**Hand-over: feed-axis motor for a router builder**

I visited a builder of CNC wood and aluminium routers. Their feed axes need a 2 kW AC servo motor with position feedback inside, ready to run at switch-on. The axes are level, so no holding brake. They and two sister firms would take 10,000 a year.

**Performance**
- 9.55 N m continuous at 2000 rpm, 28.65 N m peak, and 3000 rpm at reduced torque.
- The belt pulls 980 N across the shaft, 25 mm in front of the mounting face, with 392 N pushing inwards. Bearings must last 20,000 h at 2000 rpm.
- 40 °C air, chips and coolant mist, no cooling air or water. IP65 with plugs mated.

**What it must fit**
- Machine plate: 110 H7 bore, four M8 screws on a 145 mm circle at 45°, put in from the motor's side. Fitters must get a stuck motor off without levers.
- Pulley: 22 h6 shaft, 37 mm usable, ending 45 mm from the plate; 6 x 6 x 32 key, M6 thread in the end.
- Drive: three phases, 220 V, 9.5 A continuous, 30 A peak. Feedback runs on 5 V and one RS-485 pair.
- Existing cables: MIL-DTL-5015 size 18-10 for power, ten-pin circular for feedback.

**Room and mass**
- At most 195 mm behind the plate, 145 mm square round the shaft, and 135 mm from the shaft's axis to the top of the power connection, as delivered.
- At most 10 kg; one person fits it.
- Shaft and connectors must arrive clean and undamaged.

**Money and works**
- Works cost: €130.
- The maker builds small electric motors. Tool money is short, so one tool should serve two places where it can. Final assembly is by hand, with no bench for setting a feedback device mechanically.

**Design reasoning**

## What the numbers ask for

Two loads size the mechanics: belt pull and peak torque. The front bearing's middle lies 14.8 mm behind the mounting face and the rear one's at 115, so the span is 100.2. The pull acts 39.8 in front of the first.

- Front bearing: 980 × 140 / 100.2 = 1,370 N. Rear: 390 N.
- Key at peak: 28.65 / 0.011 = 2,600 N, on 26 × 2.5 mm of flank, or 40 MPa.

The motor also has to lose its heat through its skin and flange alone.

## Choices that set the layout

| Question | Taken | Rejected, and why |
|---|---|---|
| Winding | 12 slots, one coil round each tooth | A full-pitch winding for ten poles needs at least 30 slots to line and fill, with crossing end turns. The cost aim rules it out |
| Body | Extruded tube between two shields | Die-cast body: 1.5° over 102 mm costs 2.7 mm a side, but the bolt channels have 0.25 to spare at their floor. Bare stack: 131 joints between sheets to seal |
| Front bearing | 6305 | 6205: under 10,000 h |
| Feedback | Magnet on the shaft's end, sensor facing it | Optical disc: needs cleaner, cooler surroundings than a shield near 90 °C |
| Magnet retention | Glass band, 0.3 thick | Steel sleeve: conducts, so the slots' passing field heats it |

## Getting 28.65 N m from an 80 mm bore

The stack is 132 sheets of 0.5, so 66 long. Peak torque asks for 28.65 / (2π × 0.040² × 0.066) = 43 kPa of shear in the air gap, and rated torque for 14 kPa. Both are reasonable for surface magnets with a gap of 0.7 over the band.

Each coil has 29 turns of 1.3 mm wire. Four in series make 116 turns a phase. I estimate 1.1 N m per ampere when warm, so rated torque takes 9.55 / 1.1 = 8.7 A of the drive's 9.5. Peak should take about 28 A of its 30, as the iron saturates. Both margins are under a tenth, so a field calculation has to confirm them before release.

A phase has 116 × 0.193 = 22.4 m of wire, about 0.40 Ω hot. Copper loss is 3 × 8.7² × 0.40 = 91 W.

Twelve slots and ten poles cog every 6°. Two rows of magnets, offset by 3°, oppose each other's ripple. The rotor sheet's key tab stands 1.5° off a pole, so turning half the sheets over makes the offset with one die. A magnet of 15.7 g pulls outwards with 0.0157 × 314² × 0.037 = 57 N at 3000 rpm. Ten of them load the band to about 9 MPa.

## Holding the stator and letting heat out

The housing's 122 bore is shrunk on a stack of 122.2. At 180 °C the bore grows by about 0.46, so the stack drops in. Aluminium outgrows steel by 0.0014 mm per kelvin here, and the fit lasts to about 135 °C in the widest bore. The contact also carries the heat.

Four corner channels let M8 heads of 13 mm slide along the body. Their floor is at radius 65.75, the bolts at 72.5, which leaves 6.75 for a head of 6.5. A knurled head takes 6.64 and the extrusion's tolerance can take the rest, so the drawing must still limit the floor's radius. Grooves in the flats add surface.

## Shaft, bearings and seal

For the 6305, 1,370 N across and 392 N along make about 1.5 kN equivalent. Against 22.5 kN: (22.5 / 1.5)³ × 10⁶ / (2000 × 60) = 28,000 h.

An inward push goes from the shaft's circlip through the bearing to a retainer plate with three M3 screws, 131 N each. The rear 6204 floats against a 90 N wave washer, because the aluminium frame outgrows the shaft by about 0.1 mm when hot. The seal's lip runs on the hardened 25 mm step, clear of the pulley's seat.

Two mounting holes are plain 9. The other two are tapped M10: an M8 screw passes the thread's core, and an M10 grub screw, turned against an M8 one left in the plate, pushes the motor off.

## Feedback that needs no setting

A dowel clocks the rear shield to the housing, and a peg clocks the encoder seat to the shield. The magnet's holder is pressed on at any angle, and the electrical zero is stored afterwards.

## Leads and connectors

A ring-shaped board behind the coils joins all 24 ends, in place of hand splicing. Three 1.5 mm² leads leave it through a silicone bush into a pedestal 22.5 high. Their slack lies there, so the receptacle lifts off for soldering. Earth has its own lug. Four thin leads run from the encoder board's plug to the cover's receptacle, with enough slack to set the cover aside. The winding's thermistor stands on a slot wedge between two coils, in a sleeve that parts its 5 V side from the phases. Its two leads run inward under the ring-shaped board, through a deburred 4 mm hole in the rear shield, and are soldered to the encoder board.

## Pieces and how they are made

| Pieces | Material | Process, and what it asks |
|---|---|---|
| Housing | 6063-T6 | Extruded, sawn, bored: one section throughout |
| Shields, encoder cover, pedestal | A380 | Die-cast, seats machined: draft, even walls, up to 0.5 stock |
| Stator and rotor sheets | M400-50A | Stamped; the rotor sheet comes from the bore's slug |
| Balance rings / bearing retainer | 304 / DC01 | Stamped flat |
| Shaft | C45 | Turned, hardened at the seal, ground: run-out grooves |
| Coils | Copper | Wound on the tooth; a lane stays open for the needle |
| Slot liners | PET film; the aramid paper for class F isn't in the model yet | Die-cut, folded hot |
| Slot wedges | PA6-GF30 | Extruded, sawn |
| End insulators | PA6-GF30 | Moulded; one mould serves both ends |
| Encoder seat | PBT-GF30 | Moulded |
| Magnet holder | Brass C360 | Turned |
| Connection and encoder boards | FR4 | Etched |
| Pedestal gasket / lead bush | NBR / silicone | Die-cut / pressed |
| Power cap / shaft sleeve | TPE / LDPE | Moulded, pushed on |

Bought: magnets, band, bearings, seal, O-rings, circlips, wave washer, key, dowel, connectors and their gaskets, leads, earth lug, thermistor, screws and their washers.

## Building it and opening it again

1. Bond the stator, line and wind it, add wedges, thermistor and board, varnish, then drop it into the hot housing.
2. Build the rotor, band and balance it, and press on the rear bearing.
3. Clamp the front bearing in its shield, press both on the shaft, fit the circlip and press on the magnet holder.
4. Guide the rotor in, screw down the front shield, draw the thermistor's leads through the rear one and screw that down.
5. Fit seal, key, pedestal and power receptacle, then the encoder. Solder the thermistor's leads to its board and fit the cover. Store the zero, test, push on caps.

The seal goes in late because the front circlip is reached through its bore. Service follows the same way: key and seal out, circlip off, shield off the shaft. The rear shield comes off once the thermistor's leads are unsoldered.

## Check against the brief

- **Rated and peak torque, 3000 rpm:** to be tested. At top speed a cold motor needs a little field weakening.
- **Continuous duty at 40 °C:** to be tested on the customer's plate.
- **Bearing life:** met for fatigue by calculation, 28,000 h against 20,000; the grease's life in a warm motor is to be tested.
- **Length:** met, 175.5 of 195 mm. **Square:** met, 131 of 145 mm. **Height:** met, 120.2 of 135 mm.
- **Mass:** met on an estimate of 9 kg against 10; weigh the first one.
- **Plate, pulley and power cable interfaces:** met as drawn, but for the M8 heads' play. **Feedback cable:** to be tested with the customer's ten-pin plug. **Drive's currents:** to be tested; I estimate 8.7 and 28 A. **Removal without levers:** met, two M10 threads.
- **IP65:** to be tested. The joints have a lip seal, three O-rings and flat gaskets.
- **Transport protection:** to be tested; a sleeve and two caps cover shaft and connectors.
- **€130:** not costed; to be priced at 10,000 a year before release. The tooth coils, extrusion, slug-cut rotor sheets and shared insulator mould serve it.
- **Ready at switch-on:** to be tested; the sensor is to read the shaft's angle within a turn, but the board's chips are not drawn. **One tool for two places; no setting bench:** met.

One danger sets the thermistor: chips can smother the motor, and the encoder board's own temperature doesn't show the winding's. Yet the shrink fit can end at about 135 °C, below the 155 that the liners reach only with aramid paper, and a stator that then turns against the encoder can make the axis run away. So the encoder board is to read the thermistor and report it, and the drive must stop well below 135 °C. The customer has yet to confirm that it can; if not, a pin must lock the stack to the housing. Before release the reading, the drive's response and the continuous torque that this limit leaves are to be tested, also with the axis held still, when a phase away from the thermistor can be the hottest.

Two more points stay open. The power pins are rated 23 A, so the peak of about 28 A must stay short; I have to ask the customer how long it lasts. The encoder's plug is rated 105 °C, beside a shield that I expect near 90; the duty test must measure it there. One trade-off I accept: the fitter must turn the stator so that its leads meet the housing's slot.

design.py (build123d, millimetres) builds the pieces and their assembly, and ends with product, the parts list, where each made piece names the folder of its shop programs. Its other words: bodies: what moves as one, the first standing still; joins: how the copies of a body hold; joints: a tree, each at 0 in the pose drawn; flexible: thin and springy; cables: drawn only; order: each copy with the way it comes from, and how far; show: about six seconds of the product at work; stands: false if it is held, hung or bolted down; mounted: what a wall, door or bench holds; in_place: wound, tied or threaded where it sits; yearly: how many are made in a year; spec: the ratings, loads, sizes and flows of such a product; drives: what moves each axis. Part 1 of 3:

FILE: design.py
"""AC servo motor, 130 mm frame: 2 kW, 9.55 N m at 2000 rpm, ten poles and twelve slots, magnetic encoder, no brake.

Round pieces are built along z, which points from the shaft's end to the encoder; y is up.
Sizes that end in _AT are stations along that axis, counted from the mounting face.
"""
import math
from functools import cache

from build123d import *


# Die castings and fits
STOCK, SEAT_STOCK = 0.5, 0.3  # on faces that are machined; on the front bearing's shoulder
DRAFT_OUT, DRAFT_IN, DRAFT_BORE = 1.5, 3, 2  # degrees
OUT, IN, BORE = (math.tan(math.radians(a)) for a in (DRAFT_OUT, DRAFT_IN, DRAFT_BORE))
WALL, RIB, ROOT_R = 4, 3, 0.8  # of the shields; the radius where ribs and ears meet a wall
LEAD_IN = 0.5  # chamfer of bores and shaft steps
PIN_CHAMFER, REAM_SHORT = 0.3, 0.6  # of a pin's hole; how far the reamer stops short of the drill's point
SLIP, MOULDED_SLIP = 0.04, 0.2  # mean play of a turned spigot, which is H7/g6, and of a moulded one
TIGHT = 0.02  # of the key in its slot, and of the connectors' parts in each other
CLEAR = {3: 3.4, 6: 6.6}  # clearance holes by thread
PITCH = {2.5: 0.45, 3: 0.5, 4: 0.7, 6: 1, 10: 1.5}
SPRING_WASHER = {3: (5.6, 1), 4: (7, 1.2), 6: (9.9, 1.6)}  # DIN 7980: outside, thickness
WASHER_T = 0.5  # ISO 7089 M3

# Flange: 130 frame with a 110 h7 pilot and four holes on 145
FLANGE, FLANGE_CORNER_D, FLANGE_T = 130, 163, 14.5
PILOT_D, PILOT_H = 110, 5
BOLT_CIRCLE, BOLT_HOLE, JACK_THREAD = 145, 9, 10
PLAIN_HOLES, JACK_HOLES = (45, 225), (135, 315)  # degrees
RECESS_D, RECESS_AT = 89, 3
HUB_D, HUB_AT = 60, -3
TIE_THREAD, TIE_PLACE = 6, (-35, 58.5)  # the shields' screws, in a pinwheel
TIE_SLOT_W, TIE_SEAT_AT = 15, 10
FLANGE_POCKET = [(21, 62.5, 0.9), (21, 59.5, 0.9), (33, 54, 20), (43.5, 44.5, 1), (43.5, 55, 5), (49, 62.5, 1)]  # cored from behind, beside each bolt
CORE_PINS, CORE_PIN_D = [(-20, 61.3), (-43, 48.5), (-47, 60.5)], 3.8  # and round each screw's slot
TIE_FRONT_L, TIE_REAR_L, TIE_DEPTH = 20, 25, 16

# Housing
BODY, BODY_L = 131, 102
BLOCK_W, BLOCK_R, BARREL_D = 86.4, 3.5, 131.5  # each side's block; the tube under the fins, which an M8 head passes
SIDE_GROOVES, SIDE_GROOVE_W = (-25.7, -18.7, 20.2, 27.4, 34.6), 4.4
TOP_GROOVES, TOP_GROOVE_W = (-26.5, 26.5, 33), 3
FIN_R = 0.5
EXTRUDED_BORE = 120  # its rest is the stator's shoulder
SPIGOT_D, SPIGOT_L, SOCKET_L = 123, 6, 6.5
SPIGOT_BORE = 118  # keeps 3 mm of air to the connection board's pads
DOWEL_D, DOWEL_L, DOWEL_IN, DOWEL_PLAY, DOWEL_PLACE = 4, 12, 7, 0.1, (39, 57)  # clocks the rear shield, and with it the encoder, to the stator
CORD, CORD_GROOVE_W, CORD_GROOVE_H, CORD_FROM = 1.5, 2.1, 1.15, 1.5  # O-rings, squeezed 23%
AXIS_HEIGHT = BODY / 2
REAR_AT = FLANGE_T + BODY_L

# Bearings, seal and circlips
FRONT_BEARING, FRONT_BEARING_AT = (25, 62, 17), 6.3  # 6305: over 20,000 h at 2000 rpm with the rated loads on the shaft
REAR_BEARING, REAR_BEARING_AT = (20, 47, 14), 108  # 6204
INNER_RING, BALL = 0.32, 7.9  # the inner ring's share of a bearing's section, and the balls of both
SEAL_OD, SEAL_W, SEAL_AT, SEAL_MOUTH_D = 40, 7, -2.5, 42.5  # DIN 3760 AS 25 x 40 x 7
SEAL_MOUTH_L, SEAL_LEAD_L, SEAL_LEAD_ANGLE = 0.3, 1.2, 20  # the bore's bright mouth, and the lead-in behind it
SEAL_GROOVE_ID, SEAL_GROOVE_OD, SEAL_GROOVE_H = 31, 36, 0.9  # in the seal's face
LIP_D, ABUTMENT_D, LIP_RELIEF = 36, 55, 0.4  # the wall between seal and bearing
FRONT_BOSS_D, FRONT_LUG_D = 70, 7
RETAINER_D, RETAINER_T, RETAINER_NIP = 78, 2, 0.15  # the outer ring stands proud of its boss, so the plate clamps it
RETAINER_CIRCLE, RETAINER_SCREWS, RETAINER_SCREW_L, RETAINER_DEPTH = 69, 3, 8, 7.5
FRONT_CLIP = dict(t=1.2, lug=4.4, b=3, hole=2, wide=4, groove=23.9, slot=1.3, gap=4.2)  # DIN 471 25 x 1.2
REAR_CLIP = dict(t=1.2, lug=4, b=2.6, hole=2, wide=4, groove=19, slot=1.3, gap=3.6)  # DIN 471 20 x 1.2
WAVE_OD, WAVE_ID, WAVE_T, WAVE_HIGH = 46.6, 39.2, 0.6, 2.2  # 3.9 high when free, 90 N as fitted
RETAINER_AT = FRONT_BEARING_AT + FRONT_BEARING[2]
FRONT_BOSS_END_AT = RETAINER_AT - RETAINER_NIP
WAVE_AT = REAR_BEARING_AT + REAR_BEARING[2]

# Rear shield and encoder cover
REAR_T = 9.5
REAR_HUB_L, REAR_BOSS_D, REAR_BOSS_PROUD = 13.5, 56, 10
REAR_HOLE_D = 24  # centres the encoder seat
REAR_RIB_BACK = 4.5  # ribs and bosses keep 3 mm of air to the live connection board
SKIRT_D, SKIRT_L, DOME_D, COVER_L = 86, 23, 76, 45.5
COVER_WALL, COVER_SPIGOT_D, COVER_SPIGOT_L, COVER_SPIGOT_BORE = 2.5, 77, 5.5, 70
EAR_D, EAR_R, EAR_CIRCLE, EAR_ANGLE = 9, 2, 86, 161
SCOOP_FROM, SCOOP_TO, SCOOP_FLOOR, SCOOP_L = 140, 154, 40.5, 11  # a hollow in the skirt beside each ear: degrees, radius, length
SKIRT_RIB_ANGLE, SKIRT_RIB_W, SKIRT_RIB_TOP = 136.5, 3.6, 44.8  # and a rib beyond it
EAR_SEAT, EAR_BORE, EAR_SCREW_L, EAR_DEPTH = 15, 6.2, 20, 5
BOSS_W, BOSS_X, BOSS_TOP = 22, -10, 47.5
BOSS_HOLE, BOSS_DEPTH = 14, 7
COVER_AT = REAR_AT + REAR_HUB_L
BOSS_Z = (SKIRT_L + COVER_L) / 2

# Stator
SLOTS, SHEET, SHEETS, STACK_AT = 12, 0.5, 132, 32
STATOR_D, STATOR_BORE, SHRINK_FIT = 122, 80, 0.2  # aluminium outgrows steel by 0.0014 mm/K here: the fit holds to 135 C in the widest H7 bore
TOOTH_W, SLOT_FOOT, SLOT_TOP, SLOT_MOUTH, TIP_T, SLOT_R = 11, 42.2, 53.6, 3, 1, 0.75
PEG_CIRCLE, PEG_D, PEG_L = 113, 2.4, 3
PEG_SLOT_W, PEG_SLOT_L = 2.5, 3.2  # radial slots: their flanks centre an insulator, however it shrinks or swells
LINER_T, LINER_LIP, LINER_PROUD, LINER_PLAY = 0.25, 4, 3, 0.1  # its ends reach into the insulators: 3.25 of creepage from wire to core
WEDGE_W, WEDGE_TOP, WEDGE_WEB, WEDGE_REACH = 8, 43.1, 1.4, 54  # its head shuts the slot, its web parts the two coils
FORMER_T, FORMER_OD, FORMER_DRAFT, NOSE_LIFT = 1.4, 118.6, 0.6, 2.4  # the end insulators
SHUT_OFF = 3  # degrees, of the insulator's faces that run on where cavity and core shut on each other
FORMER_IN_W, FORMER_IN_H, FORMER_OUT_W, FORMER_OUT_H = 13, 15, 11, 18  # the board lies on the outer walls, 2.6 over the end turns
COPPER, WIRE, WIRE_PITCH = 1.3, 1.34, 1.36  # bare, and over its enamel
LAYERS = [range(7, -1, -1), range(7), range(7, -1, -1), range(1, 7)]  # the rows of each nested layer: 29 turns, which leave a lane of 2.8 for a needle of 2.4
CROSSOVERS = [0] * 7 + [1.1, 1.4] + [0.3] * 5 + [1, 2, 1, 0.5, 0.5, 1.3, 1.6, 1.6, 2.9, 1.8, 1.5, 1.2, 1.9, 2.2]  # how far each rear loop rides up on those under it
TERMINALS, TERMINAL_D, TERMINAL_GROOVE = [(-6.43, 54), (5.5, 54)], 4.2, 1.2  # two posts on each tooth pinch the coil's start and finish upright
JOG_R, FINISH_JOG, TAIL = 3, 8, 1  # the bends that lead the ends there, and the ends' height above the board
BOARD_T, RING_BOARD_OD, RING_BOARD_ID = 1.6, 113, 67
GUIDE_CIRCLE, GUIDE_D, GUIDE_L, GUIDE_HOLE = 108.3, 1.3, 3.6, 1.4  # pegs that find the board before the wires do
HOOK_ANGLES, HOOK_W, HOOK_T, HOOK_BARB, HOOK_RAMP, HOOK_ROOM = (30, 150, 270), 4, 1.2, 0.6, 2, 3  # snap over the board's rim
COIL_HOLE, PHASE_HOLE, PHASE_POINTS = 1.6, 1.8, [(0, 49), (2.8, 54), (-2.8, 54)]  # U, V and W, in line with the housing's slot
THERMISTOR_SLOT, THERMISTOR_R, THERMISTOR_D, THERMISTOR_L = 11, 48, 3, 5  # stands on that slot's wedge, between two coils
THERMISTOR_LEADS_R, THERMISTOR_HOLE, THERMISTOR_PADS_R = 31.5, 4, 20  # its leads' way through the rear shield, and their place on the encoder board
STACK_L = SHEETS * SHEET
STACK_END_AT = STACK_AT + STACK_L
LINER_L = STACK_L + 2 * LINER_PROUD
TOOTH_ANGLES = [105 + k * 360 / SLOTS for k in range(SLOTS)]
GUIDE_ANGLES = TOOTH_ANGLES[::4]

# Rotor
POLES, SKEW, CORE_FLAT = 10, 3, 35  # two rows of magnets, offset against cogging
MAGNET_W, MAGNET_T, MAGNET_EDGE, GLUE, NIB_H = 20, 4, 1.5, 0.1, 0.8
BAND_T = 0.3  # leaves an air gap of 0.7
TAB_W, TAB_H = 5, 2  # the sheets' key
RING_D, RING_T, RING_FIT = 69, 2.5, 0.06  # the rings are shrunk on
MAGNET_L = STACK_L / 2

# Shaft: 22 h6 with a DIN 6885 A key
SHAFT_D, SHAFT_END_AT, SHAFT_STEP_AT = 22, -45, -8
KEY_W, KEY_H, KEY_L, KEY_DEPTH, KEY_AT = 6, 6, 32, 3.5, -25
END_THREAD, END_DEPTH = 6, 18
SHOULDER_D, COLLAR_D, COLLAR_L, CORE_SEAT_D, NECK_D, NOSE_D = 33, 38, 3, 32, 26, 12
BEARING_FIT, CORE_PLAY = 0.01, 0.04  # k5; the gap for retaining compound under the rotor's sheets
CORE_BORE = CORE_SEAT_D + RING_FIT + CORE_PLAY
RELIEF_W, RELIEF_H, CENTRE_HOLE = 2, 0.3, 4
COLLAR_AT = STACK_AT - RING_T
CORE_SEAT_END_AT, JOURNAL_END_AT, NOSE_END_AT = STACK_END_AT + RING_T + 1, WAVE_AT + 3.5, COVER_AT + 7

# Encoder
HOLDER_D, HOLDER_L, HOLDER_FIT, HOLDER_VENT = 18, 11.5, 0.04, 4
SENSE_D, SENSE_T = 10, 2.5  # the magnet, poled across
SEAT_H, SEAT_T, SEAT_PILOT_L, SEAT_BORE = 14.5, 2.2, 3, 20.4  # leaves 1.8 between magnet and sensor
SEAT_SCREW_CIRCLE, SEAT_SCREW_ANGLES, SEAT_SCREW_L, SEAT_SCREW_DEPTH, SEAT_LUG_D = 60, (90, 210, 330), 8, 5.5, 8.5
SEAT_KEY_PLACE, SEAT_KEY_D, SEAT_KEY_L, SEAT_KEY_PLAY = (0, -22), 3, 2.5, 0.1  # a peg under the seat: it fits one way only
ENCODER_D, POST_CIRCLE, POST_ANGLES, PIN_ANGLES = 50, 40, (30, 150, 270), (0, 195)
POST_D, POST_PILOT, PIN_D, BOARD_HOLE = 6.4, 2.3, 2, 3.2
SOCKET_PLACE, SOCKET_PITCH, SOCKET_PINS, SOCKET_HOLE = (-7, 14), 2, 4, 0.8  # Molex Micro-Latch
SOCKET_SIZE, PLUG_H = (10, 3.65, 6), 8
ENCODER_AT = COVER_AT + SEAT_H

# Pedestal and power receptacle: MIL-DTL-5015, shell 18
PEDESTAL_AT, PEDESTAL_FOOT, PEDESTAL_TOP, PEDESTAL_H, PEDESTAL_R = 89, 40, 35, 22.5, 2.5
GASKET_T, SQUEEZE, GASKET_PROUD = 2, 0.2, 0.5  # flat rubber is squeezed by a fifth
PEDESTAL_ROOM, PEDESTAL_FLOOR, CORNER_BOSS_D = 30.5, 3, 6.4
PAD, PAD_R, PAD_GAP = 31, 2, 0.5  # sits on bare metal inside the gasket: it sets the squeeze and carries the earth
FOOT_SCREWS, FOOT_SCREW_L = (13, 22.6), 10  # spacing along and across
WINDOW_W, WINDOW_L, WINDOW_X = 6.5, 14, 11  # for the phase leads, through pedestal and housing
BUSH_RIM, BUSH_DOWN, BUSH_UP = 0.8, 4.2, 5.2  # the bush that fills it, from the housing's top
POWER_WIRE, SIGNAL_WIRE = 2.2, 1.1  # 1.5 mm2 and 24 AWG, in PTFE
BUSH_HOLES = [(1, y) for y, _ in PHASE_POINTS]  # grip the leads U, V and W
EARTH_PLACE, EARTH_BOSS_D, EARTH_BOSS_H, EARTH_SCREW_L = (-9.5, 3), 9, 4.5, 8
POWER_FLANGE, POWER_FLANGE_T, POWER_SCREWS, POWER_SCREW_L, POWER_DEPTH = 35, 3.2, 27, 12, 7.5
POWER_THREAD_D, POWER_BARREL_L, POWER_COLLAR_D, POWER_COLLAR_L = 28.6, 18.3, 29, 2.5
POWER_BORE, POWER_REAR_D, POWER_REAR_L, POWER_PINS, POWER_CUP_L = 23.5, 25.5, 3, 8, 4
POWER_KEY_ANGLE = 180  # the key faces the shaft's end; insert 18-10 has pins A, B, C and D clockwise from it, seen from the plug
CAP_D, CAP_H, CAP_RIM_D, CAP_RIM_T, PIP_D, PIP_H = 31, 17.3, 34, 1.8, 3.6, 6
GRIP = 0.4  # by which the soft caps are tight
SEATED = GASKET_T * (1 - SQUEEZE)
PEDESTAL_Y = BODY / 2 + SEATED
POWER_Y = PEDESTAL_Y + PEDESTAL_H + SEATED

# Encoder receptacle with its rubber cap, and the shaft's sleeve
SIGNAL_FLANGE_T, SIGNAL_SCREWS, SIGNAL_SCREW_L, SIGNAL_GASKET_T = 1.5, 16.5, 8, 1
SIGNAL_BARREL_D, SIGNAL_BARREL_L, SIGNAL_BORE, SIGNAL_REAR_D, SIGNAL_REAR_L = 15, 7.5, 11.5, 13, 4
SIGNAL_PITCH, SIGNAL_CUP_L = 2.4, 3
DUST_CAP_D, DUST_RIM_D, DUST_TOP_T, STRAP_W, STRAP_REACH = 17, 18.5, 1.5, 3, 18.5
SLEEVE_D, SLEEVE_BORE, SLEEVE_T, SLEEVE_RIB_W, SLEEVE_RIB_TOP = 25, 22.8, 1.2, 9.2, 16.5
SLEEVE_DRAFT, SLEEVE_GRIPS, SLEEVE_GRIP_R, SLEEVE_TIGHT = 0.55, (30, 150, 270), 0.6, 0.3  # three ribs inside grip the shaft's last 15
SEAM_R, SEAM_H = 0.6, 0.15  # the fine line outside each of them
SIGNAL_Y = BOSS_TOP + SIGNAL_GASKET_T * (1 - SQUEEZE)
BASE = (Align.CENTER, Align.CENTER, Align.MIN)
HANG = (Align.CENTER, Align.CENTER, Align.MAX)


def polar(d, angle):
    """The point at that angle on a circle of diameter d."""
    return d / 2 * math.cos(math.radians(angle)), d / 2 * math.sin(math.radians(angle))


def turned_by(point, angle):
    x, y, *radius = point
    c, s = math.cos(math.radians(angle)), math.sin(math.radians(angle))
    return (x * c - y * s, x * s + y * c, *radius)


def square(x, y=None):
    """The corners of a rectangular hole pattern."""
    return [(a * x / 2, b * (y or x) / 2) for a, b in ((1, 1), (-1, 1), (-1, -1), (1, -1))]


def by_thermistor(r, aside=0):
    """A point at radius r in line with the thermistor's slot, or a little aside."""
    return turned_by((aside, r), THERMISTOR_SLOT * 360 / SLOTS)


TIE_POINTS = [turned_by(TIE_PLACE, a) for a in range(0, 360, 90)]
EAR_POINTS = [polar(EAR_CIRCLE, EAR_ANGLE + a) for a in range(0, 360, 90)]
SEAT_POINTS = [polar(SEAT_SCREW_CIRCLE, a) for a in SEAT_SCREW_ANGLES]
POST_POINTS = [polar(POST_CIRCLE, a) for a in POST_ANGLES]
PIN_POINTS = [polar(POST_CIRCLE, a) for a in PIN_ANGLES]
PEG_POINTS = [polar(PEG_CIRCLE, a) for a in TOOTH_ANGLES[::3]]
GUIDE_POINTS = [polar(GUIDE_CIRCLE, a) for a in GUIDE_ANGLES]
RETAINER_POINTS = [polar(RETAINER_CIRCLE, k * 360 / RETAINER_SCREWS) for k in range(RETAINER_SCREWS)]
SOCKET_ROW = [(k - (SOCKET_PINS - 1) / 2) * SOCKET_PITCH for k in range(SOCKET_PINS)]
SIGNAL_PINS = [(SIGNAL_PITCH * (k - (n - 1) / 2), SIGNAL_PITCH * row) for row, n in ((-1, 3), (0, 4), (1, 3)) for k in range(n)]


def outline(points, plane=Plane.XY):
    """A sketch through corners (x, y) or (x, y, radius)."""
    with BuildSketch(plane) as sketch:
        with BuildLine():
            Polyline(*[p[:2] for p in points], close=True)
        make_face()
        for x, y, *radius in points:
            if radius:
                fillet(sketch.vertices().sort_by_distance((x, y, 0))[0], radius[0])
    return sketch.sketch


def section(points):
    """A half section through corners (r, z), to revolve about z."""
    return outline(points, Plane.XZ)


def drilled_depth(thread, depth):
    return depth + 3 * PITCH[thread]


def blind_thread(thread, depth):
    """A tapped hole down from z = 0, with the tap drill's run-out and point."""
    core, bottom = (thread - PITCH[thread]) / 2, drilled_depth(thread, depth)
    with BuildPart() as hole:
        revolve(section([(0, 0), (thread / 2, 0), (thread / 2, -depth), (core, -depth), (core, -bottom), (0, -bottom - core * math.tan(math.radians(20)))]), Axis.Z)
    return hole.part


def blind_seat(d, depth):
    """A reamed hole down from z = 0, with a chamfer at its mouth and the drill's point below."""
    r, pilot = d / 2, round(d - 0.2, 1) / 2
    with BuildPart() as hole:
        revolve(section([(0, 0), (r + PIN_CHAMFER, 0), (r, -PIN_CHAMFER), (r, -depth), (pilot, -depth), (pilot, -depth - REAM_SHORT),
                         (0, -depth - REAM_SHORT - pilot * math.tan(math.radians(20)))]), Axis.Z)
    return hole.part


def spigot(d, length):
    """A spigot's turned contour (r, height), from its tip over the O-ring's groove to its foot."""
    r, top = (d - SLIP) / 2, CORD_FROM + CORD_GROOVE_W
    floor = d / 2 - CORD_GROOVE_H
    return [(r - LEAD_IN, length), (r, length - LEAD_IN), (r, top), (floor, top), (floor, CORD_FROM), (r, CORD_FROM), (r, 0)]


def socket(d, length):
    """The bore (r, depth) that takes a spigot, with a lead-in for the O-ring."""
    return [(d / 2 + LEAD_IN, 0), (d / 2, 1.2), (d / 2, length)]


def body_outline():
    """Four blocks on a round tube, which leave a channel at each corner for the mounting bolts."""
    with BuildSketch() as sketch:
        Circle(BARREL_D / 2)
        Rectangle(BODY, BODY, mode=Mode.INTERSECT)
        RectangleRounded(BODY, BLOCK_W, BLOCK_R)
        RectangleRounded(BLOCK_W, BODY, BLOCK_R)
        fillet([v for v in sketch.vertices() if abs(math.hypot(v.X, v.Y) - BARREL_D / 2) < 0.01 and min(abs(v.X), abs(v.Y)) > BLOCK_W / 2 - 0.01], 1)
    return sketch.sketch


@cache
def housing_profile():
    """The extrusion: its grooves go down to the tube and leave the fins."""
    with BuildSketch() as grooves:
        for turn, places, width in ((0, TOP_GROOVES, TOP_GROOVE_W), (90, SIDE_GROOVES, SIDE_GROOVE_W)):
            with PolarLocations(0, 2, turn):
                with Locations(*[(t, BODY / 2) for t in places]):
                    Rectangle(width, BODY / 4)
        Circle(BARREL_D / 2, mode=Mode.SUBTRACT)
    with BuildSketch() as profile:
        add(body_outline())
        plain = [v.center() for v in profile.vertices()]
        add(grooves.sketch, mode=Mode.SUBTRACT)
        fillet([v for v in profile.vertices() if min((v.center() - p).length for p in plain) > 0.01], FIN_R)
        Circle(EXTRUDED_BORE / 2, mode=Mode.SUBTRACT)
    return profile.sketch


HOUSING_REAR_BORE = [(r, BODY_L - z) for r, z in socket(SPIGOT_D, SOCKET_L)] + [(STATOR_D / 2, BODY_L - SOCKET_L - LEAD_IN), (STATOR_D / 2, STACK_AT - FLANGE_T)]
FOOT_POINTS = [(y, PEDESTAL_AT - FLANGE_T + x) for x, y in square(*FOOT_SCREWS)]  # across, and along the housing
LEAD_SLOT_Z = PEDESTAL_AT - FLANGE_T + WINDOW_X


def make_housing():
    with BuildPart() as housing:
        extrude(housing_profile(), BODY_L)
        revolve(section([(0, 0), *socket(SPIGOT_D, SOCKET_L), (0, SOCKET_L)]), Axis.Z, mode=Mode.SUBTRACT)
        revolve(section([(0, BODY_L), *HOUSING_REAR_BORE, (0, HOUSING_REAR_BORE[-1][1])]), Axis.Z, mode=Mode.SUBTRACT)
        with Locations(*[Location((x, y, z), (turn, 0, 0)) for x, y in TIE_POINTS for z, turn in ((0, 180), (BODY_L, 0))]):
            add(blind_thread(TIE_THREAD, TIE_DEPTH), mode=Mode.SUBTRACT)
        with BuildSketch(Plane.XZ.offset(-BODY / 2)):  # under the pedestal
            with Locations((0, LEAD_SLOT_Z)):
                SlotOverall(WINDOW_L, WINDOW_W)
            with Locations(*FOOT_POINTS):
                Circle(3 / 2)
        extrude(amount=10, mode=Mode.SUBTRACT)
        with Locations((*DOWEL_PLACE, BODY_L)):
            add(blind_seat(DOWEL_D, DOWEL_IN), mode=Mode.SUBTRACT)
    return housing.part


@cache
def front_shield_casting():
    face, back, tip, nose = -STOCK, FLANGE_T + STOCK, FLANGE_T + SPIGOT_L + STOCK, -PILOT_H - STOCK
    web, seat, floor = RECESS_AT + WALL + 0.5, FRONT_BEARING_AT + SEAT_STOCK, SEAL_AT + SEAL_W - STOCK
    seal, bearing, ring = SEAL_OD / 2 - STOCK, FRONT_BEARING[1] / 2 - STOCK, (RECESS_D + PILOT_D) / 4
    core = [(bearing + 0.2, FRONT_BOSS_END_AT + STOCK), (bearing + 0.2 - (FRONT_BOSS_END_AT - seat) * BORE, seat, 0.8)]
    with BuildPart() as shield:
        with BuildSketch(Plane.XY.offset(back)) as plate:
            Rectangle(FLANGE + 2 * back * OUT, FLANGE + 2 * back * OUT)
            Circle(FLANGE_CORNER_D / 2 + back * OUT, mode=Mode.INTERSECT)
            fillet(plate.vertices(), 3)
        extrude(amount=back - face, dir=(0, 0, -1), taper=DRAFT_OUT)
        Cylinder(SPIGOT_BORE / 2 + 1, 3 * back, mode=Mode.SUBTRACT)
        revolve(section([
            (seal, HUB_AT), (HUB_D / 2, HUB_AT, 0.8), (HUB_D / 2 + (RECESS_AT - HUB_AT) * IN, RECESS_AT, 1),
            (RECESS_D / 2 - (RECESS_AT - nose) * IN, RECESS_AT, 1.5), (RECESS_D / 2, nose),
            (PILOT_D / 2 + STOCK, nose), (PILOT_D / 2 + STOCK + PILOT_H * IN, face), (SPIGOT_D / 2, face), (SPIGOT_D / 2, back),
            (SPIGOT_D / 2 + STOCK + SPIGOT_L * IN, back), (SPIGOT_D / 2 + STOCK, tip), (SPIGOT_BORE / 2, tip),
            (SPIGOT_BORE / 2 - (tip - WALL) * BORE, WALL, 1.5), (ring + 2, WALL, 1), (ring + 1.5, face, 1), (ring - 1.5, face, 1), (ring - 2, web, 1),  # cored behind the pilot
            (FRONT_BOSS_D / 2 + (FRONT_BOSS_END_AT - web) * BORE, web, 1.5), (FRONT_BOSS_D / 2, FRONT_BOSS_END_AT + STOCK), *core,
            (LIP_D / 2 - STOCK, seat), (LIP_D / 2 - STOCK - 0.2, floor), (seal - (floor - HUB_AT) * IN, floor, 0.8)]), Axis.Z)
        with BuildSketch(Plane.XY.offset(-1)):  # six ribs
            with PolarLocations(ring, 6):
                Rectangle((PILOT_D - RECESS_D) / 2 - RIB, RIB + 1)
        extrude(amount=WALL + 1, taper=DRAFT_IN)
        with BuildSketch(Plane.XY.offset(WALL)):
            with PolarLocations((FRONT_BOSS_D + SPIGOT_BORE) / 4, 6):
                Rectangle((SPIGOT_BORE - FRONT_BOSS_D) / 2 + 3, RIB + 1 - 2 * (WALL + 1) * IN)
        extrude(amount=FLANGE_T - WALL - 2, taper=DRAFT_IN)
        fillet(shield.edges(Select.NEW), ROOT_R)
        with BuildSketch(Plane.XY.offset(FRONT_BOSS_END_AT + STOCK)):  # lugs for the retainer's screws
            with PolarLocations(RETAINER_CIRCLE / 2 + 0.5, RETAINER_SCREWS):
                Circle(FRONT_LUG_D / 2)
        extrude(amount=FRONT_BOSS_END_AT + STOCK - web + 1, dir=(0, 0, -1), taper=-DRAFT_OUT)
        revolve(section([(0, seat), *core[::-1], (0, FRONT_BOSS_END_AT + STOCK)]), Axis.Z, mode=Mode.SUBTRACT)
        x, y, flare = *TIE_PLACE, FLANGE / 2 - 2
        half = TIE_SLOT_W / 2
        slot = outline([(x - half, y - half, half - 0.1), (x + half, y - half, half - 0.1), (x + half, flare, 2),
                        (x + half + 4, flare + 6), (x - half - 4, flare + 6), (x - half, flare, 2)], Plane.XY.offset(face))
        for turn in range(0, 360, 90):
            extrude(slot.rotate(Axis.Z, turn), TIE_SEAT_AT - face, dir=(0, 0, 1), taper=DRAFT_IN, mode=Mode.SUBTRACT)
            extrude(outline(FLANGE_POCKET, Plane.XY.offset(back)).rotate(Axis.Z, turn), back - WALL, dir=(0, 0, -1), taper=DRAFT_IN, mode=Mode.SUBTRACT)
        with Locations(*[(*turned_by(p, turn), back) for p in CORE_PINS for turn in range(0, 360, 90)]):
            Cone(CORE_PIN_D / 2 - (back - WALL) * IN, CORE_PIN_D / 2, back - WALL, align=HANG, mode=Mode.SUBTRACT)
        with Locations(*[(*polar(BOLT_CIRCLE, a), face) for a in PLAIN_HOLES + JACK_HOLES]):
            Cone(BOLT_HOLE / 2 - STOCK, BOLT_HOLE / 2 - STOCK - (back - face) * BORE, back - face, align=BASE, mode=Mode.SUBTRACT)
    return shield.part


FRONT_FACE = [(RECESS_D / 2 - 2, -PILOT_H), (PILOT_D / 2 - LEAD_IN, -PILOT_H), (PILOT_D / 2, LEAD_IN - PILOT_H), (PILOT_D / 2, 0), (FLANGE_CORNER_D / 2 + 2, 0)]
FRONT_SPIGOT = [(SPIGOT_BORE / 2 - 2, FLANGE_T + SPIGOT_L), *[(r, FLANGE_T + z) for r, z in spigot(SPIGOT_D, SPIGOT_L)], (FLANGE_CORNER_D / 2 + 2, FLANGE_T)]
SEAL_BORE = [(SEAL_MOUTH_D / 2, HUB_AT), (SEAL_OD / 2 + SEAL_LEAD_L * math.tan(math.radians(SEAL_LEAD_ANGLE)), HUB_AT + SEAL_MOUTH_L),
             (SEAL_OD / 2, HUB_AT + SEAL_MOUTH_L + SEAL_LEAD_L), (SEAL_OD / 2, SEAL_AT + SEAL_W), (LIP_D / 2, SEAL_AT + SEAL_W)]
FRONT_SEAT = [(FRONT_BEARING[1] / 2 + LEAD_IN, FRONT_BOSS_END_AT), (FRONT_BEARING[1] / 2, FRONT_BOSS_END_AT - LEAD_IN), (FRONT_BEARING[1] / 2, FRONT_BEARING_AT),
              (ABUTMENT_D / 2, FRONT_BEARING_AT), (ABUTMENT_D / 2 - LIP_RELIEF, FRONT_BEARING_AT - LIP_RELIEF), (LIP_D / 2, FRONT_BEARING_AT - LIP_RELIEF)]


def beyond(contour, z):
    """All that lies between a turned contour and the level z."""
    return section([(contour[0][0], z), *contour, (contour[-1][0], z)])


def make_front_shield():
    with BuildPart() as shield:
        add(front_shield_casting())
        revolve(beyond(FRONT_FACE, -2 * PILOT_H), Axis.Z, mode=Mode.SUBTRACT)
        revolve(beyond(FRONT_SPIGOT, 2 * FLANGE_T), Axis.Z, mode=Mode.SUBTRACT)
        revolve(section([(0, HUB_AT), *SEAL_BORE, *FRONT_SEAT[::-1], (0, FRONT_BOSS_END_AT)]), Axis.Z, mode=Mode.SUBTRACT)
        with Locations((0, 0, FRONT_BOSS_END_AT)):
            Cylinder(RETAINER_D / 2 + 1, 2 * STOCK, align=BASE, mode=Mode.SUBTRACT)
            with Locations(*RETAINER_POINTS):
                add(blind_thread(3, RETAINER_DEPTH), mode=Mode.SUBTRACT)
        with Locations(*TIE_POINTS):
            Hole(CLEAR[TIE_THREAD] / 2, FLANGE_T)
        for angles, d in ((PLAIN_HOLES, BOLT_HOLE), (JACK_HOLES, JACK_THREAD)):
            with Locations(*[Location(polar(BOLT_CIRCLE, a)) * Rot(180, 0, 0) for a in angles]):
                CounterSinkHole(d / 2, JACK_THREAD / 2 + 0.2, FLANGE_T, 90)
    return shield.part


def make_bearing_retainer():
    with BuildPart() as plate:
        with BuildSketch():
            Circle(RETAINER_D / 2)
            Circle(ABUTMENT_D / 2, mode=Mode.SUBTRACT)
            with Locations(*RETAINER_POINTS):
                Circle(CLEAR[3] / 2, mode=Mode.SUBTRACT)
        extrude(amount=RETAINER_T)
    return plate.part


def ears(z):
    """The outline of the four ears that take the cover's screws."""
    with BuildSketch(Plane.XY.offset(z)) as sketch:
        with PolarLocations(EAR_CIRCLE / 2, 4, EAR_ANGLE):
            RectangleRounded(EAR_D, EAR_D, EAR_R)
    return sketch.sketch


WAVE_FLOOR = WAVE_AT + WAVE_HIGH - REAR_AT


@cache
def rear_shield_casting():
    face, tip, top, end = -STOCK, -SPIGOT_L - STOCK, REAR_HUB_L + STOCK, REAR_HUB_L + COVER_SPIGOT_L + STOCK
    web, roof, floor = REAR_T - WALL, REAR_HUB_L - WALL, WAVE_FLOOR - STOCK
    hub, bearing = SKIRT_D / 2 - SKIRT_L * OUT, REAR_BEARING[1] / 2 - STOCK
    with BuildPart() as shield:
        extrude(Pos(0, 0, face) * body_outline(), REAR_T - face, dir=(0, 0, 1), taper=DRAFT_OUT)
        Cylinder(SPIGOT_BORE / 2 + 1, 3 * REAR_T, mode=Mode.SUBTRACT)
        revolve(section([
            (REAR_HOLE_D / 2 - STOCK, top), (COVER_SPIGOT_BORE / 2 - STOCK - COVER_SPIGOT_L * IN, top, 0.8), (COVER_SPIGOT_BORE / 2 - STOCK, end),
            (COVER_SPIGOT_D / 2 + STOCK, end), (COVER_SPIGOT_D / 2 + STOCK + COVER_SPIGOT_L * IN, top), (hub, top), (hub + (top - REAR_T) * OUT, REAR_T, 1),
            (SPIGOT_D / 2, REAR_T), (SPIGOT_D / 2, face), (SPIGOT_D / 2 + STOCK + SPIGOT_L * IN, face), (SPIGOT_D / 2 + STOCK, tip),
            (SPIGOT_BORE / 2, tip), (SPIGOT_BORE / 2 - (web - tip) * IN, web, 1.5), (hub - WALL + 0.5, web, 1.2), (hub - WALL + 0.5 - (roof - web) * IN, roof, 1.2),
            (REAR_BOSS_D / 2 + (roof + REAR_BOSS_PROUD) * BORE, roof, 1.5), (REAR_BOSS_D / 2, -REAR_BOSS_PROUD, 0.8),
            (bearing + 0.2, -REAR_BOSS_PROUD), (bearing + 0.2 - (floor + REAR_BOSS_PROUD) * BORE, floor, 0.8), (REAR_HOLE_D / 2 - STOCK - 0.3, floor)]), Axis.Z)
        extrude(ears(REAR_T), top - REAR_T, taper=DRAFT_OUT)
        fillet(shield.edges(Select.NEW), ROOT_R)
        with BuildSketch(Plane.XY.offset(roof + 1)):  # ribs, and bosses for the encoder seat
            with PolarLocations((REAR_BOSS_D + SKIRT_D) / 4 - 2, 6, SEAT_SCREW_ANGLES[0]):
                Rectangle((SKIRT_D - REAR_BOSS_D) / 2 - 1, RIB + 1)
            with Locations(*SEAT_POINTS):
                Circle(SEAT_LUG_D / 2)
        extrude(amount=roof + 1 - REAR_RIB_BACK, dir=(0, 0, -1), taper=DRAFT_IN)
        fillet(shield.edges(Select.NEW), ROOT_R)
        with Locations(*[(*p, REAR_RIB_BACK) for p in EAR_POINTS]):
            Cone(EAR_D / 2 - 1, EAR_D / 2 - 1 + 2.5 * IN, 2.5, align=BASE)
        with Locations(*[(*p, REAR_T) for p in TIE_POINTS]):
            Cone(CLEAR[TIE_THREAD] / 2 - 0.3 - (REAR_T - face) * IN, CLEAR[TIE_THREAD] / 2 - 0.3, REAR_T - face, align=HANG, mode=Mode.SUBTRACT)
    return shield.part


REAR_SPIGOT = [(SPIGOT_BORE / 2 - 2, -SPIGOT_L), *[(r, -z) for r, z in spigot(SPIGOT_D, SPIGOT_L)], (math.hypot(BODY, BLOCK_W) / 2 + 1, 0)]
REAR_SEAT = [(REAR_BEARING[1] / 2 + LEAD_IN, -REAR_BOSS_PROUD), (REAR_BEARING[1] / 2, LEAD_IN - REAR_BOSS_PROUD), (REAR_BEARING[1] / 2, WAVE_FLOOR),
             (REAR_HOLE_D / 2, WAVE_FLOOR), (REAR_HOLE_D / 2, REAR_HUB_L + 1)]
SEAT_FACE = [(REAR_HOLE_D / 2, REAR_HUB_L - LEAD_IN), (REAR_HOLE_D / 2 + LEAD_IN, REAR_HUB_L), (COVER_SPIGOT_BORE / 2, REAR_HUB_L), (COVER_SPIGOT_BORE / 2, REAR_HUB_L + COVER_SPIGOT_L)]
COVER_SPIGOT = [*[(r, REAR_HUB_L + z) for r, z in spigot(COVER_SPIGOT_D, COVER_SPIGOT_L)], ((EAR_CIRCLE + EAR_D) / 2 + 1.5, REAR_HUB_L)]


def make_rear_shield():
    with BuildPart() as shield:
        add(rear_shield_casting())
        revolve(beyond(REAR_SPIGOT, -2 * SPIGOT_L), Axis.Z, mode=Mode.SUBTRACT)
        revolve(section([(0, REAR_SEAT[0][1]), *REAR_SEAT, (0, REAR_SEAT[-1][1])]), Axis.Z, mode=Mode.SUBTRACT)
        revolve(beyond(SEAT_FACE + COVER_SPIGOT, 2 * REAR_HUB_L), Axis.Z, mode=Mode.SUBTRACT)
        with Locations(*TIE_POINTS):
            Hole(CLEAR[TIE_THREAD] / 2, REAR_HUB_L)
        for points, depth in ((EAR_POINTS, EAR_DEPTH), (SEAT_POINTS, SEAT_SCREW_DEPTH)):
            with Locations(*[(*p, REAR_HUB_L) for p in points]):
                add(blind_thread(3, depth), mode=Mode.SUBTRACT)
        with Locations(DOWEL_PLACE):
            Hole((DOWEL_D + DOWEL_PLAY) / 2, REAR_HUB_L)
        with Locations(by_thermistor(THERMISTOR_LEADS_R)):
            Hole(THERMISTOR_HOLE / 2, REAR_HUB_L + 1)
        with Locations((*SEAT_KEY_PLACE, REAR_HUB_L)):
            add(blind_seat(SEAT_KEY_D + SEAT_KEY_PLAY, SEAT_KEY_L + 0.3), mode=Mode.SUBTRACT)
    return shield.part


def boss_core(reach):
    """The side core that opens the encoder receptacle's boss, up to the height reach."""
    with BuildPart() as core:
        with Locations(Location((BOSS_X, DOME_D / 4, BOSS_Z), (-90, 0, 90))):
            Cone(BOSS_HOLE / 2 - (BOSS_TOP - DOME_D / 4) * BORE, BOSS_HOLE / 2 + (reach - BOSS_TOP) * BORE, reach - DOME_D / 4, align=BASE)
    return core.part


COVER_ROOM = [(0, -STOCK), (COVER_SPIGOT_D / 2 - STOCK + 0.2, -STOCK), (COVER_SPIGOT_D / 2 - STOCK + 0.2 - (SKIRT_L - 3) * IN, SKIRT_L - 3, 0.7),
              (DOME_D / 2 - COVER_WALL, SKIRT_L - 3, 0.7), (DOME_D / 2 - COVER_WALL - (COVER_L - SKIRT_L) * BORE, COVER_L - COVER_WALL, 1), (0, COVER_L - COVER_WALL)]


def scoops():
    """The hollows in the skirt, open toward the dome."""
    half, reach = SCOOP_FLOOR * math.tan(math.radians(SCOOP_TO - SCOOP_FROM) / 2), SKIRT_D / 2 + 4
    with BuildPart() as part:
        with BuildSketch(Plane.XY.offset(SKIRT_L)):
            with PolarLocations((SCOOP_FLOOR + reach) / 2, 4, (SCOOP_FROM + SCOOP_TO) / 2):
                RectangleRounded(reach - SCOOP_FLOOR, 2 * half, 1.5)
        extrude(amount=SCOOP_L, dir=(0, 0, -1), taper=DRAFT_IN)
    return part.part


@cache
def cover_casting(opened=True):
    dome = COVER_L - SKIRT_L
    with BuildPart() as cover:
        revolve(section([(0, -STOCK), (SKIRT_D / 2 - (SKIRT_L + STOCK) * OUT, -STOCK), (SKIRT_D / 2, SKIRT_L), (DOME_D / 2 + 0.4, SKIRT_L), (DOME_D / 2, COVER_L, 1.5), (0, COVER_L)]), Axis.Z)
        extrude(ears(SKIRT_L), SKIRT_L + STOCK, dir=(0, 0, -1), taper=DRAFT_OUT)
        fillet(cover.edges(Select.NEW), ROOT_R)
        with BuildSketch(Plane.XY.offset(SKIRT_L)):
            with PolarLocations(SKIRT_RIB_TOP - SKIRT_RIB_W / 2, 4, SKIRT_RIB_ANGLE):
                RectangleRounded(SKIRT_RIB_W, SKIRT_RIB_W, ROOT_R)
        extrude(amount=SKIRT_L + STOCK, dir=(0, 0, -1), taper=DRAFT_OUT)
        add(scoops(), mode=Mode.SUBTRACT)
        left, right = BOSS_X - BOSS_W / 2 - 0.4, BOSS_X + BOSS_W / 2 + 0.4
        top = BOSS_TOP + STOCK + 0.2
        extrude(outline([(left, DOME_D / 4), (right, DOME_D / 4), (right, top, 1), (left, top, 1)], Plane.XY.offset(SKIRT_L)), dome, dir=(0, 0, 1), taper=1)
        revolve(section(COVER_ROOM), Axis.Z, mode=Mode.SUBTRACT)
        with Locations(*[(*p, SKIRT_L) for p in EAR_POINTS]):
            Cone(EAR_BORE / 2, EAR_BORE / 2 + (SKIRT_L - EAR_SEAT) * IN, SKIRT_L - EAR_SEAT, align=HANG, mode=Mode.SUBTRACT)
        if opened:
            add(boss_core(top + 1), mode=Mode.SUBTRACT)
    return cover.part


COVER_SOCKET = socket(COVER_SPIGOT_D, COVER_SPIGOT_L + 0.5)
SIGNAL_POINTS = [(BOSS_X + x, BOSS_Z + z) for x, z in square(SIGNAL_SCREWS)]


def make_encoder_cover():
    with BuildPart() as cover:
        add(cover_casting())
        Cylinder(EAR_CIRCLE, 1, align=HANG, mode=Mode.SUBTRACT)
        revolve(section([(0, 0), *COVER_SOCKET, (0, COVER_SOCKET[-1][1])]), Axis.Z, mode=Mode.SUBTRACT)
        with Locations((BOSS_X, BOSS_TOP, BOSS_Z)):
            Box(2 * BOSS_W, 2, COVER_L - SKIRT_L, align=(Align.CENTER, Align.MIN, Align.CENTER), mode=Mode.SUBTRACT)
        with Locations(*EAR_POINTS):
            Hole(CLEAR[3] / 2, SKIRT_L)
        with Locations(*[Location((x, BOSS_TOP, z), (-90, 0, 0)) for x, z in SIGNAL_POINTS]):
            add(blind_thread(2.5, BOSS_DEPTH), mode=Mode.SUBTRACT)
    return cover.part


@cache
def pedestal_casting():
    lean = (PEDESTAL_FOOT - PEDESTAL_TOP) / 2 / PEDESTAL_H
    with BuildPart() as pedestal:
        with BuildSketch():
            RectangleRounded(PEDESTAL_FOOT, PEDESTAL_FOOT, PEDESTAL_R + PEDESTAL_H * lean / 2)
        with BuildSketch(Plane.XY.offset(PEDESTAL_H + STOCK)):
            RectangleRounded(PEDESTAL_TOP - 2 * STOCK * lean, PEDESTAL_TOP - 2 * STOCK * lean, PEDESTAL_R)
        loft()
        with BuildSketch(Plane.XY.offset(PEDESTAL_H + STOCK)) as room:
            Rectangle(PEDESTAL_ROOM, PEDESTAL_ROOM)
            with Locations(*square(POWER_SCREWS + CORNER_BOSS_D / 2)):
                RectangleRounded(1.5 * CORNER_BOSS_D, 1.5 * CORNER_BOSS_D, CORNER_BOSS_D / 2, mode=Mode.SUBTRACT)
            fillet([v for v in room.vertices() if max(abs(v.X), abs(v.Y)) > PEDESTAL_ROOM / 2 - 0.01], 1.4)
        extrude(amount=PEDESTAL_H + STOCK - PEDESTAL_FLOOR, dir=(0, 0, -1), taper=DRAFT_BORE, mode=Mode.SUBTRACT)
        fillet(pedestal.edges().filter_by_position(Axis.Z, PEDESTAL_FLOOR - 0.1, PEDESTAL_FLOOR + 0.1), 0.6)
        with BuildSketch(Plane.XY.offset(PEDESTAL_FLOOR)):  # the earth screw's boss
            with Locations((EARTH_PLACE[0] - 1.5, EARTH_PLACE[1])):
                SlotCenterToCenter(3, EARTH_BOSS_D)
        extrude(amount=EARTH_BOSS_H - PEDESTAL_FLOOR, taper=DRAFT_IN)
        with BuildSketch(Plane.XY.offset(PEDESTAL_FLOOR + 1)):  # the leads' window
            with Locations((WINDOW_X, 0)):
                SlotOverall(WINDOW_L, WINDOW_W, rotation=90)
        extrude(amount=PEDESTAL_FLOOR + 1, dir=(0, 0, -1), taper=DRAFT_BORE, mode=Mode.SUBTRACT)
        bay_x, bay_y = WINDOW_X - WINDOW_W / 2 - BUSH_RIM, WINDOW_L / 2 + BUSH_RIM  # the pad's bay for the bush's rim
        half = [(bay_x, bay_y, 2 * PAD_R), (PAD / 2, bay_y, 0.8), (PAD / 2, PAD / 2, PAD_R), (-PAD / 2, PAD / 2, PAD_R)]
        extrude(outline(half + [(x, -y, r) for x, y, r in half[::-1]]), SEATED + STOCK, dir=(0, 0, -1), taper=DRAFT_IN)
    return pedestal.part


def make_pedestal():
    with BuildPart() as pedestal:
        add(pedestal_casting())
        with Locations((0, 0, -SEATED)):
            Box(2 * PEDESTAL_FOOT, 2 * PEDESTAL_FOOT, SEATED + PEDESTAL_H, align=BASE, mode=Mode.INTERSECT)
            with Locations(*square(*FOOT_SCREWS)):
                Cylinder(CLEAR[3] / 2, SEATED + PEDESTAL_FLOOR, align=BASE, mode=Mode.SUBTRACT)
            with Locations(EARTH_PLACE):
                Cylinder(4 / 2, SEATED + EARTH_BOSS_H, align=BASE, mode=Mode.SUBTRACT)
        with Locations(*[(*p, PEDESTAL_H) for p in square(POWER_SCREWS)]):
            add(blind_thread(3, POWER_DEPTH), mode=Mode.SUBTRACT)
    return pedestal.part


GASKET_OUTLINE = [(*p, PEDESTAL_R) for p in square(PEDESTAL_FOOT + 2 * GASKET_PROUD)]
GASKET_HOLE = [(*p, PAD_R + PAD_GAP) for p in square(PAD + 2 * PAD_GAP)]


def make_pedestal_gasket():
    with BuildPart() as gasket:
        with BuildSketch():
            add(outline(GASKET_OUTLINE))
            add(outline(GASKET_HOLE), mode=Mode.SUBTRACT)
        extrude(amount=GASKET_T)
    return gasket.part


def window(more, z):
    """The leads' window, wider all round by more."""
    with BuildSketch(Plane.XY.offset(z)) as sketch:
        SlotOverall(WINDOW_L + 2 * more, WINDOW_W + 2 * more, rotation=90)
    return sketch.sketch


@cache
def make_lead_bush():
    """Its rim lies between housing and pedestal, in the pad's bay."""
    with BuildPart() as bush:
        extrude(window(BUSH_RIM - 0.1, 0), SEATED)
        extrude(window(0, 0), -BUSH_DOWN, taper=1)
        extrude(window(-0.1, SEATED), BUSH_UP - SEATED, taper=1)
        with Locations(*BUSH_HOLES):
            Hole(POWER_WIRE / 2)
    return bush.part


def slot_wall():
    """One wall of a slot whose middle lies along +y: the bore, the tooth's tip, its foot, its root, and the slot's crown."""
    half = 180 / SLOTS
    bore = math.sqrt(STATOR_BORE**2 - SLOT_MOUTH**2) / 2
    foot, root = (turned_by((-TOOTH_W / 2, s, SLOT_R), -half) for s in (SLOT_FOOT, SLOT_TOP))
    return [(SLOT_MOUTH / 2, bore), (SLOT_MOUTH / 2, bore + TIP_T, 0.3), foot, root, (0, SLOT_TOP / math.cos(math.radians(half)), SLOT_R)]


def slot_outline():
    """A slot's punch, which reaches into the bore."""
    wall = [(SLOT_MOUTH / 2, STATOR_BORE / 2 - 1), *slot_wall()[1:]]
    return wall + [(-x, *rest) for x, *rest in wall[-2::-1]]


def make_stator_lamination():
    with BuildPart() as sheet:
        with BuildSketch():
            Circle((STATOR_D + SHRINK_FIT) / 2)
            Circle(STATOR_BORE / 2, mode=Mode.SUBTRACT)
            with PolarLocations(0, SLOTS):
                add(outline(slot_outline()), mode=Mode.SUBTRACT)
            with PolarLocations(PEG_CIRCLE / 2, SLOTS, TOOTH_ANGLES[0]):
                SlotOverall(PEG_SLOT_L, PEG_SLOT_W, mode=Mode.SUBTRACT)
        extrude(amount=SHEET)
    return sheet.part


def liner_path():
    """The corners of the liner's outer face, from lip to lip."""
    _, tip, foot, root, crown = (Vector(p[:2]) for p in slot_wall())
    half = [foot + (tip - foot).normalized() * LINER_LIP, foot, root]
    return half + [crown] + [Vector(-p.X, p.Y) for p in half[::-1]]


def make_slot_liner():
    path = liner_path()
    inward = [Vector(a.Y - b.Y, b.X - a.X).normalized() for a, b in zip(path, path[1:])]
    inner = [p + (m + n) * (LINER_T / (1 + m.dot(n))) for p, m, n in zip(path, inward[:1] + inward, inward + inward[-1:])]
    bent = lambda line, r: [(line[0].X, line[0].Y), *[(p.X, p.Y, r) for p in line[1:-1]], (line[-1].X, line[-1].Y)]
    with BuildPart() as liner:
        extrude(outline(bent(path, SLOT_R) + bent(inner[::-1], SLOT_R - LINER_T)), LINER_L, dir=(0, 0, 1))
    return liner.part


def wedge_section():
    """A head that lies on the liner's two lips, and a web up the lane between the coils."""
    _, tip, foot, _, _ = (Vector(p[:2]) for p in slot_wall())
    way = (foot - tip).normalized()
    lip = lambda x: tip.Y + (x - tip.X) * way.Y / way.X + LINER_T / way.X
    half = [(SLOT_MOUTH / 2, lip(SLOT_MOUTH / 2)), (WEDGE_W / 2, lip(WEDGE_W / 2)), (WEDGE_W / 2, WEDGE_TOP), (WEDGE_WEB / 2, WEDGE_TOP), (WEDGE_WEB / 2, WEDGE_REACH)]
    return half + [(-x, y) for x, y in half[::-1]]


def make_slot_wedge():
    with BuildPart() as wedge:
        extrude(outline(wedge_section()), LINER_L, dir=(0, 0, 1))
    return wedge.part


SHUT, FORMER_LEAN = (math.tan(math.radians(a)) for a in (SHUT_OFF, FORMER_DRAFT))
NOSE_R = TOOTH_W / 2 + LINER_T  # of the insulator, round which the wire turns
WINDOW_FROM, WINDOW_TO = SLOT_FOOT + 0.2, SLOT_TOP - 0.3  # the winding's room along a tooth


def nose(radius, start, end):
    """A half-round on a low plinth, from start to end along a tooth."""
    with BuildPart() as part:
        with BuildSketch(Plane.XZ.offset(-start)):
            with Locations((0, NOSE_LIFT)):
                Circle(radius)
                Rectangle(2 * radius, 2 * radius, align=(Align.CENTER, Align.MAX))
            Rectangle(3 * radius, 3 * radius, align=(Align.CENTER, Align.MAX), mode=Mode.SUBTRACT)
        extrude(amount=start - end)
    return part.part

def insulator_hollow():
    """The room under one nose, which keeps its wall even."""
    return nose(NOSE_R - FORMER_T, WINDOW_FROM + 0.4, WINDOW_TO - 0.4)


def liner_room():
    """The recess over one slot that takes the liner's end; it widens toward the stack."""
    depth = LINER_PROUD + 2 * LINER_PLAY
    with BuildPart() as room:
        for z, play in ((0, LINER_PLAY + depth * SHUT), (depth, LINER_PLAY)):
            with BuildSketch(Plane.XY.offset(z)):
                add(outline(slot_outline()[1:-1]))
                offset(amount=play)
        loft()
    return room.part


HOOK_FROM, HOOK_H = RING_BOARD_OD / 2 + 0.1, FORMER_OUT_H + BOARD_T + 0.05  # the arm's inner face at the top, and the barb's underside
HOOK_TOP = HOOK_H + HOOK_RAMP


def hook_flanks():
    """A hook seen from the axis: it widens toward its root, and so does the room under its barb."""
    root = HOOK_W / 2 + HOOK_TOP * SHUT
    return outline([(-root, 0), (root, 0), (HOOK_W / 2, HOOK_TOP), (-HOOK_W / 2, HOOK_TOP)], Plane.XZ)


def hook_window():
    """The room under a hook's barb, open through the ring."""
    front = HOOK_FROM - HOOK_ROOM
    with BuildPart() as window:
        extrude(outline([(front - HOOK_H * SHUT, 0), (HOOK_FROM + HOOK_H * FORMER_LEAN, 0), (HOOK_FROM, HOOK_H), (front, HOOK_H)], Plane.YZ), HOOK_W, both=True)
        extrude(hook_flanks(), FORMER_OD, both=True, mode=Mode.INTERSECT)
    return window.part


def hook():
    """An arm that springs out as the board slides down its ramp."""
    back = HOOK_FROM + HOOK_T
    with BuildPart() as part:
        extrude(outline([(HOOK_FROM + HOOK_H * FORMER_LEAN, 0), (back + HOOK_TOP * FORMER_LEAN, 0), (back, HOOK_TOP), (HOOK_FROM + 0.4, HOOK_TOP), (HOOK_FROM - HOOK_BARB - 0.1, HOOK_H + 0.5),
                         (HOOK_FROM - HOOK_BARB - 0.1, HOOK_H), (HOOK_FROM, HOOK_H)], Plane.YZ), HOOK_W, both=True)
        extrude(hook_flanks(), FORMER_OD, both=True, mode=Mode.INTERSECT)
    return part.part


@cache
def make_end_insulator():
    """One moulding serves both ends; posts, pegs and hooks work at the rear only."""
    with BuildPart() as tooth:
        add(nose(NOSE_R, WINDOW_FROM - 0.5, WINDOW_TO + 0.5))
        with BuildSketch():  # the walls that keep the turns on the nose
            with Locations(*TERMINALS):
                Circle(TERMINAL_D / 2)
            Rectangle(3 * FORMER_OUT_W, 2 * WINDOW_TO, mode=Mode.SUBTRACT)
            with Locations((0, WINDOW_TO)):
                Rectangle(FORMER_OUT_W, FORMER_T + 0.3, align=(Align.CENTER, Align.MIN))
        extrude(amount=FORMER_OUT_H, taper=FORMER_DRAFT)
        with BuildSketch():
            with Locations((0, WINDOW_FROM)):
                Rectangle(FORMER_IN_W, FORMER_T + 0.2, align=(Align.CENTER, Align.MAX))
        extrude(amount=FORMER_IN_H, taper=FORMER_DRAFT)
        for leg, terminal, height in coil_ends():
            with BuildSketch(Plane.XY.offset(height)):
                SlotCenterPoint((Vector(leg) + Vector(terminal)) / 2, terminal, TERMINAL_GROOVE)
            extrude(amount=FORMER_OUT_H, taper=-FORMER_DRAFT, mode=Mode.SUBTRACT)
    with BuildPart() as insulator:
        with BuildSketch():
            Circle(FORMER_OD / 2)
            RegularPolygon(WINDOW_TO + 0.1, SLOTS, major_radius=False, mode=Mode.SUBTRACT)
        extrude(amount=FORMER_T)
        with PolarLocations(0, SLOTS, TOOTH_ANGLES[0] - 90):
            add(tooth.part)
            add(insulator_hollow(), mode=Mode.SUBTRACT)
        with PolarLocations(0, SLOTS):
            add(liner_room(), mode=Mode.SUBTRACT)
        with Locations(*[Rot(0, 0, a - 90) for a in HOOK_ANGLES]):
            add(hook_window(), mode=Mode.SUBTRACT)
            add(hook())
        with Locations(*PEG_POINTS):
            Cone(PEG_D / 2 - 0.05, PEG_D / 2, PEG_L, align=HANG)
        chamfer(insulator.edges().group_by(Axis.Z)[0], LEAD_IN)
        with Locations(*[(*p, FORMER_OUT_H) for p in GUIDE_POINTS]):
            Cone(GUIDE_D / 2, GUIDE_D / 2 - 0.2, GUIDE_L, align=BASE)
    return insulator.part


# Each turn's place, across and along the tooth, in the order of winding; a layer lies in the hollows of the one under it
TURNS = [(NOSE_R + WIRE_PITCH * (0.5 + layer * math.sin(math.radians(60))), WINDOW_FROM + WIRE_PITCH * (row + 0.5 + layer % 2 / 2)) for layer, rows in enumerate(LAYERS) for row in rows]
COIL_ENDS = [[turned_by(p, a - 90) for p in TERMINALS] for a in TOOTH_ANGLES]  # start and finish of each coil


def coil_ends():
    """For start and finish: the place in the slot, the terminal, and the height over the stack at which the wire sets out for it."""
    return [((-TURNS[0][0], TURNS[0][1]), TERMINALS[0], LINER_PROUD - 0.2), (TURNS[-1], TERMINALS[1], FINISH_JOG)]


def coil_path():
    """The points at which the wire's straight runs and arcs meet, from start to finish."""
    jogs = []
    for leg, terminal, height in coil_ends():
        offset, z = math.dist(leg, terminal), STACK_L + height
        rise = math.sqrt(offset * (4 * JOG_R - offset))
        jogs.append([Vector(*leg, z), (Vector(*leg, z) + Vector(*terminal, z + rise)) / 2, Vector(*terminal, z + rise), Vector(*terminal, STACK_L + FORMER_OUT_H + BOARD_T + TAIL)])
    rear = [STACK_L + NOSE_LIFT + lift for lift in CROSSOVERS]
    points = jogs[0][::-1]
    for k, (x, y) in enumerate(TURNS):
        points += [Vector(-x, y, -NOSE_LIFT), Vector(x, y, -NOSE_LIFT)]
        if k < len(rear):
            points += [Vector(x, y, rear[k]), Vector(-TURNS[k + 1][0], TURNS[k + 1][1], rear[k])]
    return points + jogs[1]


def make_coil():
    points, heading = coil_path(), Vector(0, 0, -1)
    with BuildPart() as coil:
        with BuildLine() as wire:
            for a, b in zip(points, points[1:]):
                straight = (b - a).cross(heading).length < 1e-6
                heading = (Line(a, b) if straight else TangentArc(a, b, tangent=heading)) % 1
        with BuildSketch(Plane(points[0], z_dir=(0, 0, -1))):
            Circle(WIRE / 2)
        sweep(path=wire.wire())
    return coil.part


def make_connection_board():
    with BuildPart() as board:
        with BuildSketch():
            Circle(RING_BOARD_OD / 2)
            Circle(RING_BOARD_ID / 2, mode=Mode.SUBTRACT)
            with Locations(*[p for ends in COIL_ENDS for p in ends]):
                Circle(COIL_HOLE / 2, mode=Mode.SUBTRACT)
            with Locations(*PHASE_POINTS):
                Circle(PHASE_HOLE / 2, mode=Mode.SUBTRACT)
            with Locations(*GUIDE_POINTS):
                Circle(GUIDE_HOLE / 2, mode=Mode.SUBTRACT)
        extrude(amount=BOARD_T)
    return board.part


# The shaft's steps from the front: diameter, from, to
SHAFT_STEPS = [(SHAFT_D, SHAFT_END_AT, SHAFT_STEP_AT), (FRONT_BEARING[0] + BEARING_FIT, SHAFT_STEP_AT, RETAINER_AT), (SHOULDER_D, RETAINER_AT, COLLAR_AT - COLLAR_L),
               (COLLAR_D, COLLAR_AT - COLLAR_L, COLLAR_AT), (CORE_SEAT_D + RING_FIT, COLLAR_AT, CORE_SEAT_END_AT), (NECK_D, CORE_SEAT_END_AT, REAR_BEARING_AT),
               (REAR_BEARING[0] + BEARING_FIT, REAR_BEARING_AT, JOURNAL_END_AT), (NOSE_D + HOLDER_FIT, JOURNAL_END_AT, NOSE_END_AT)]
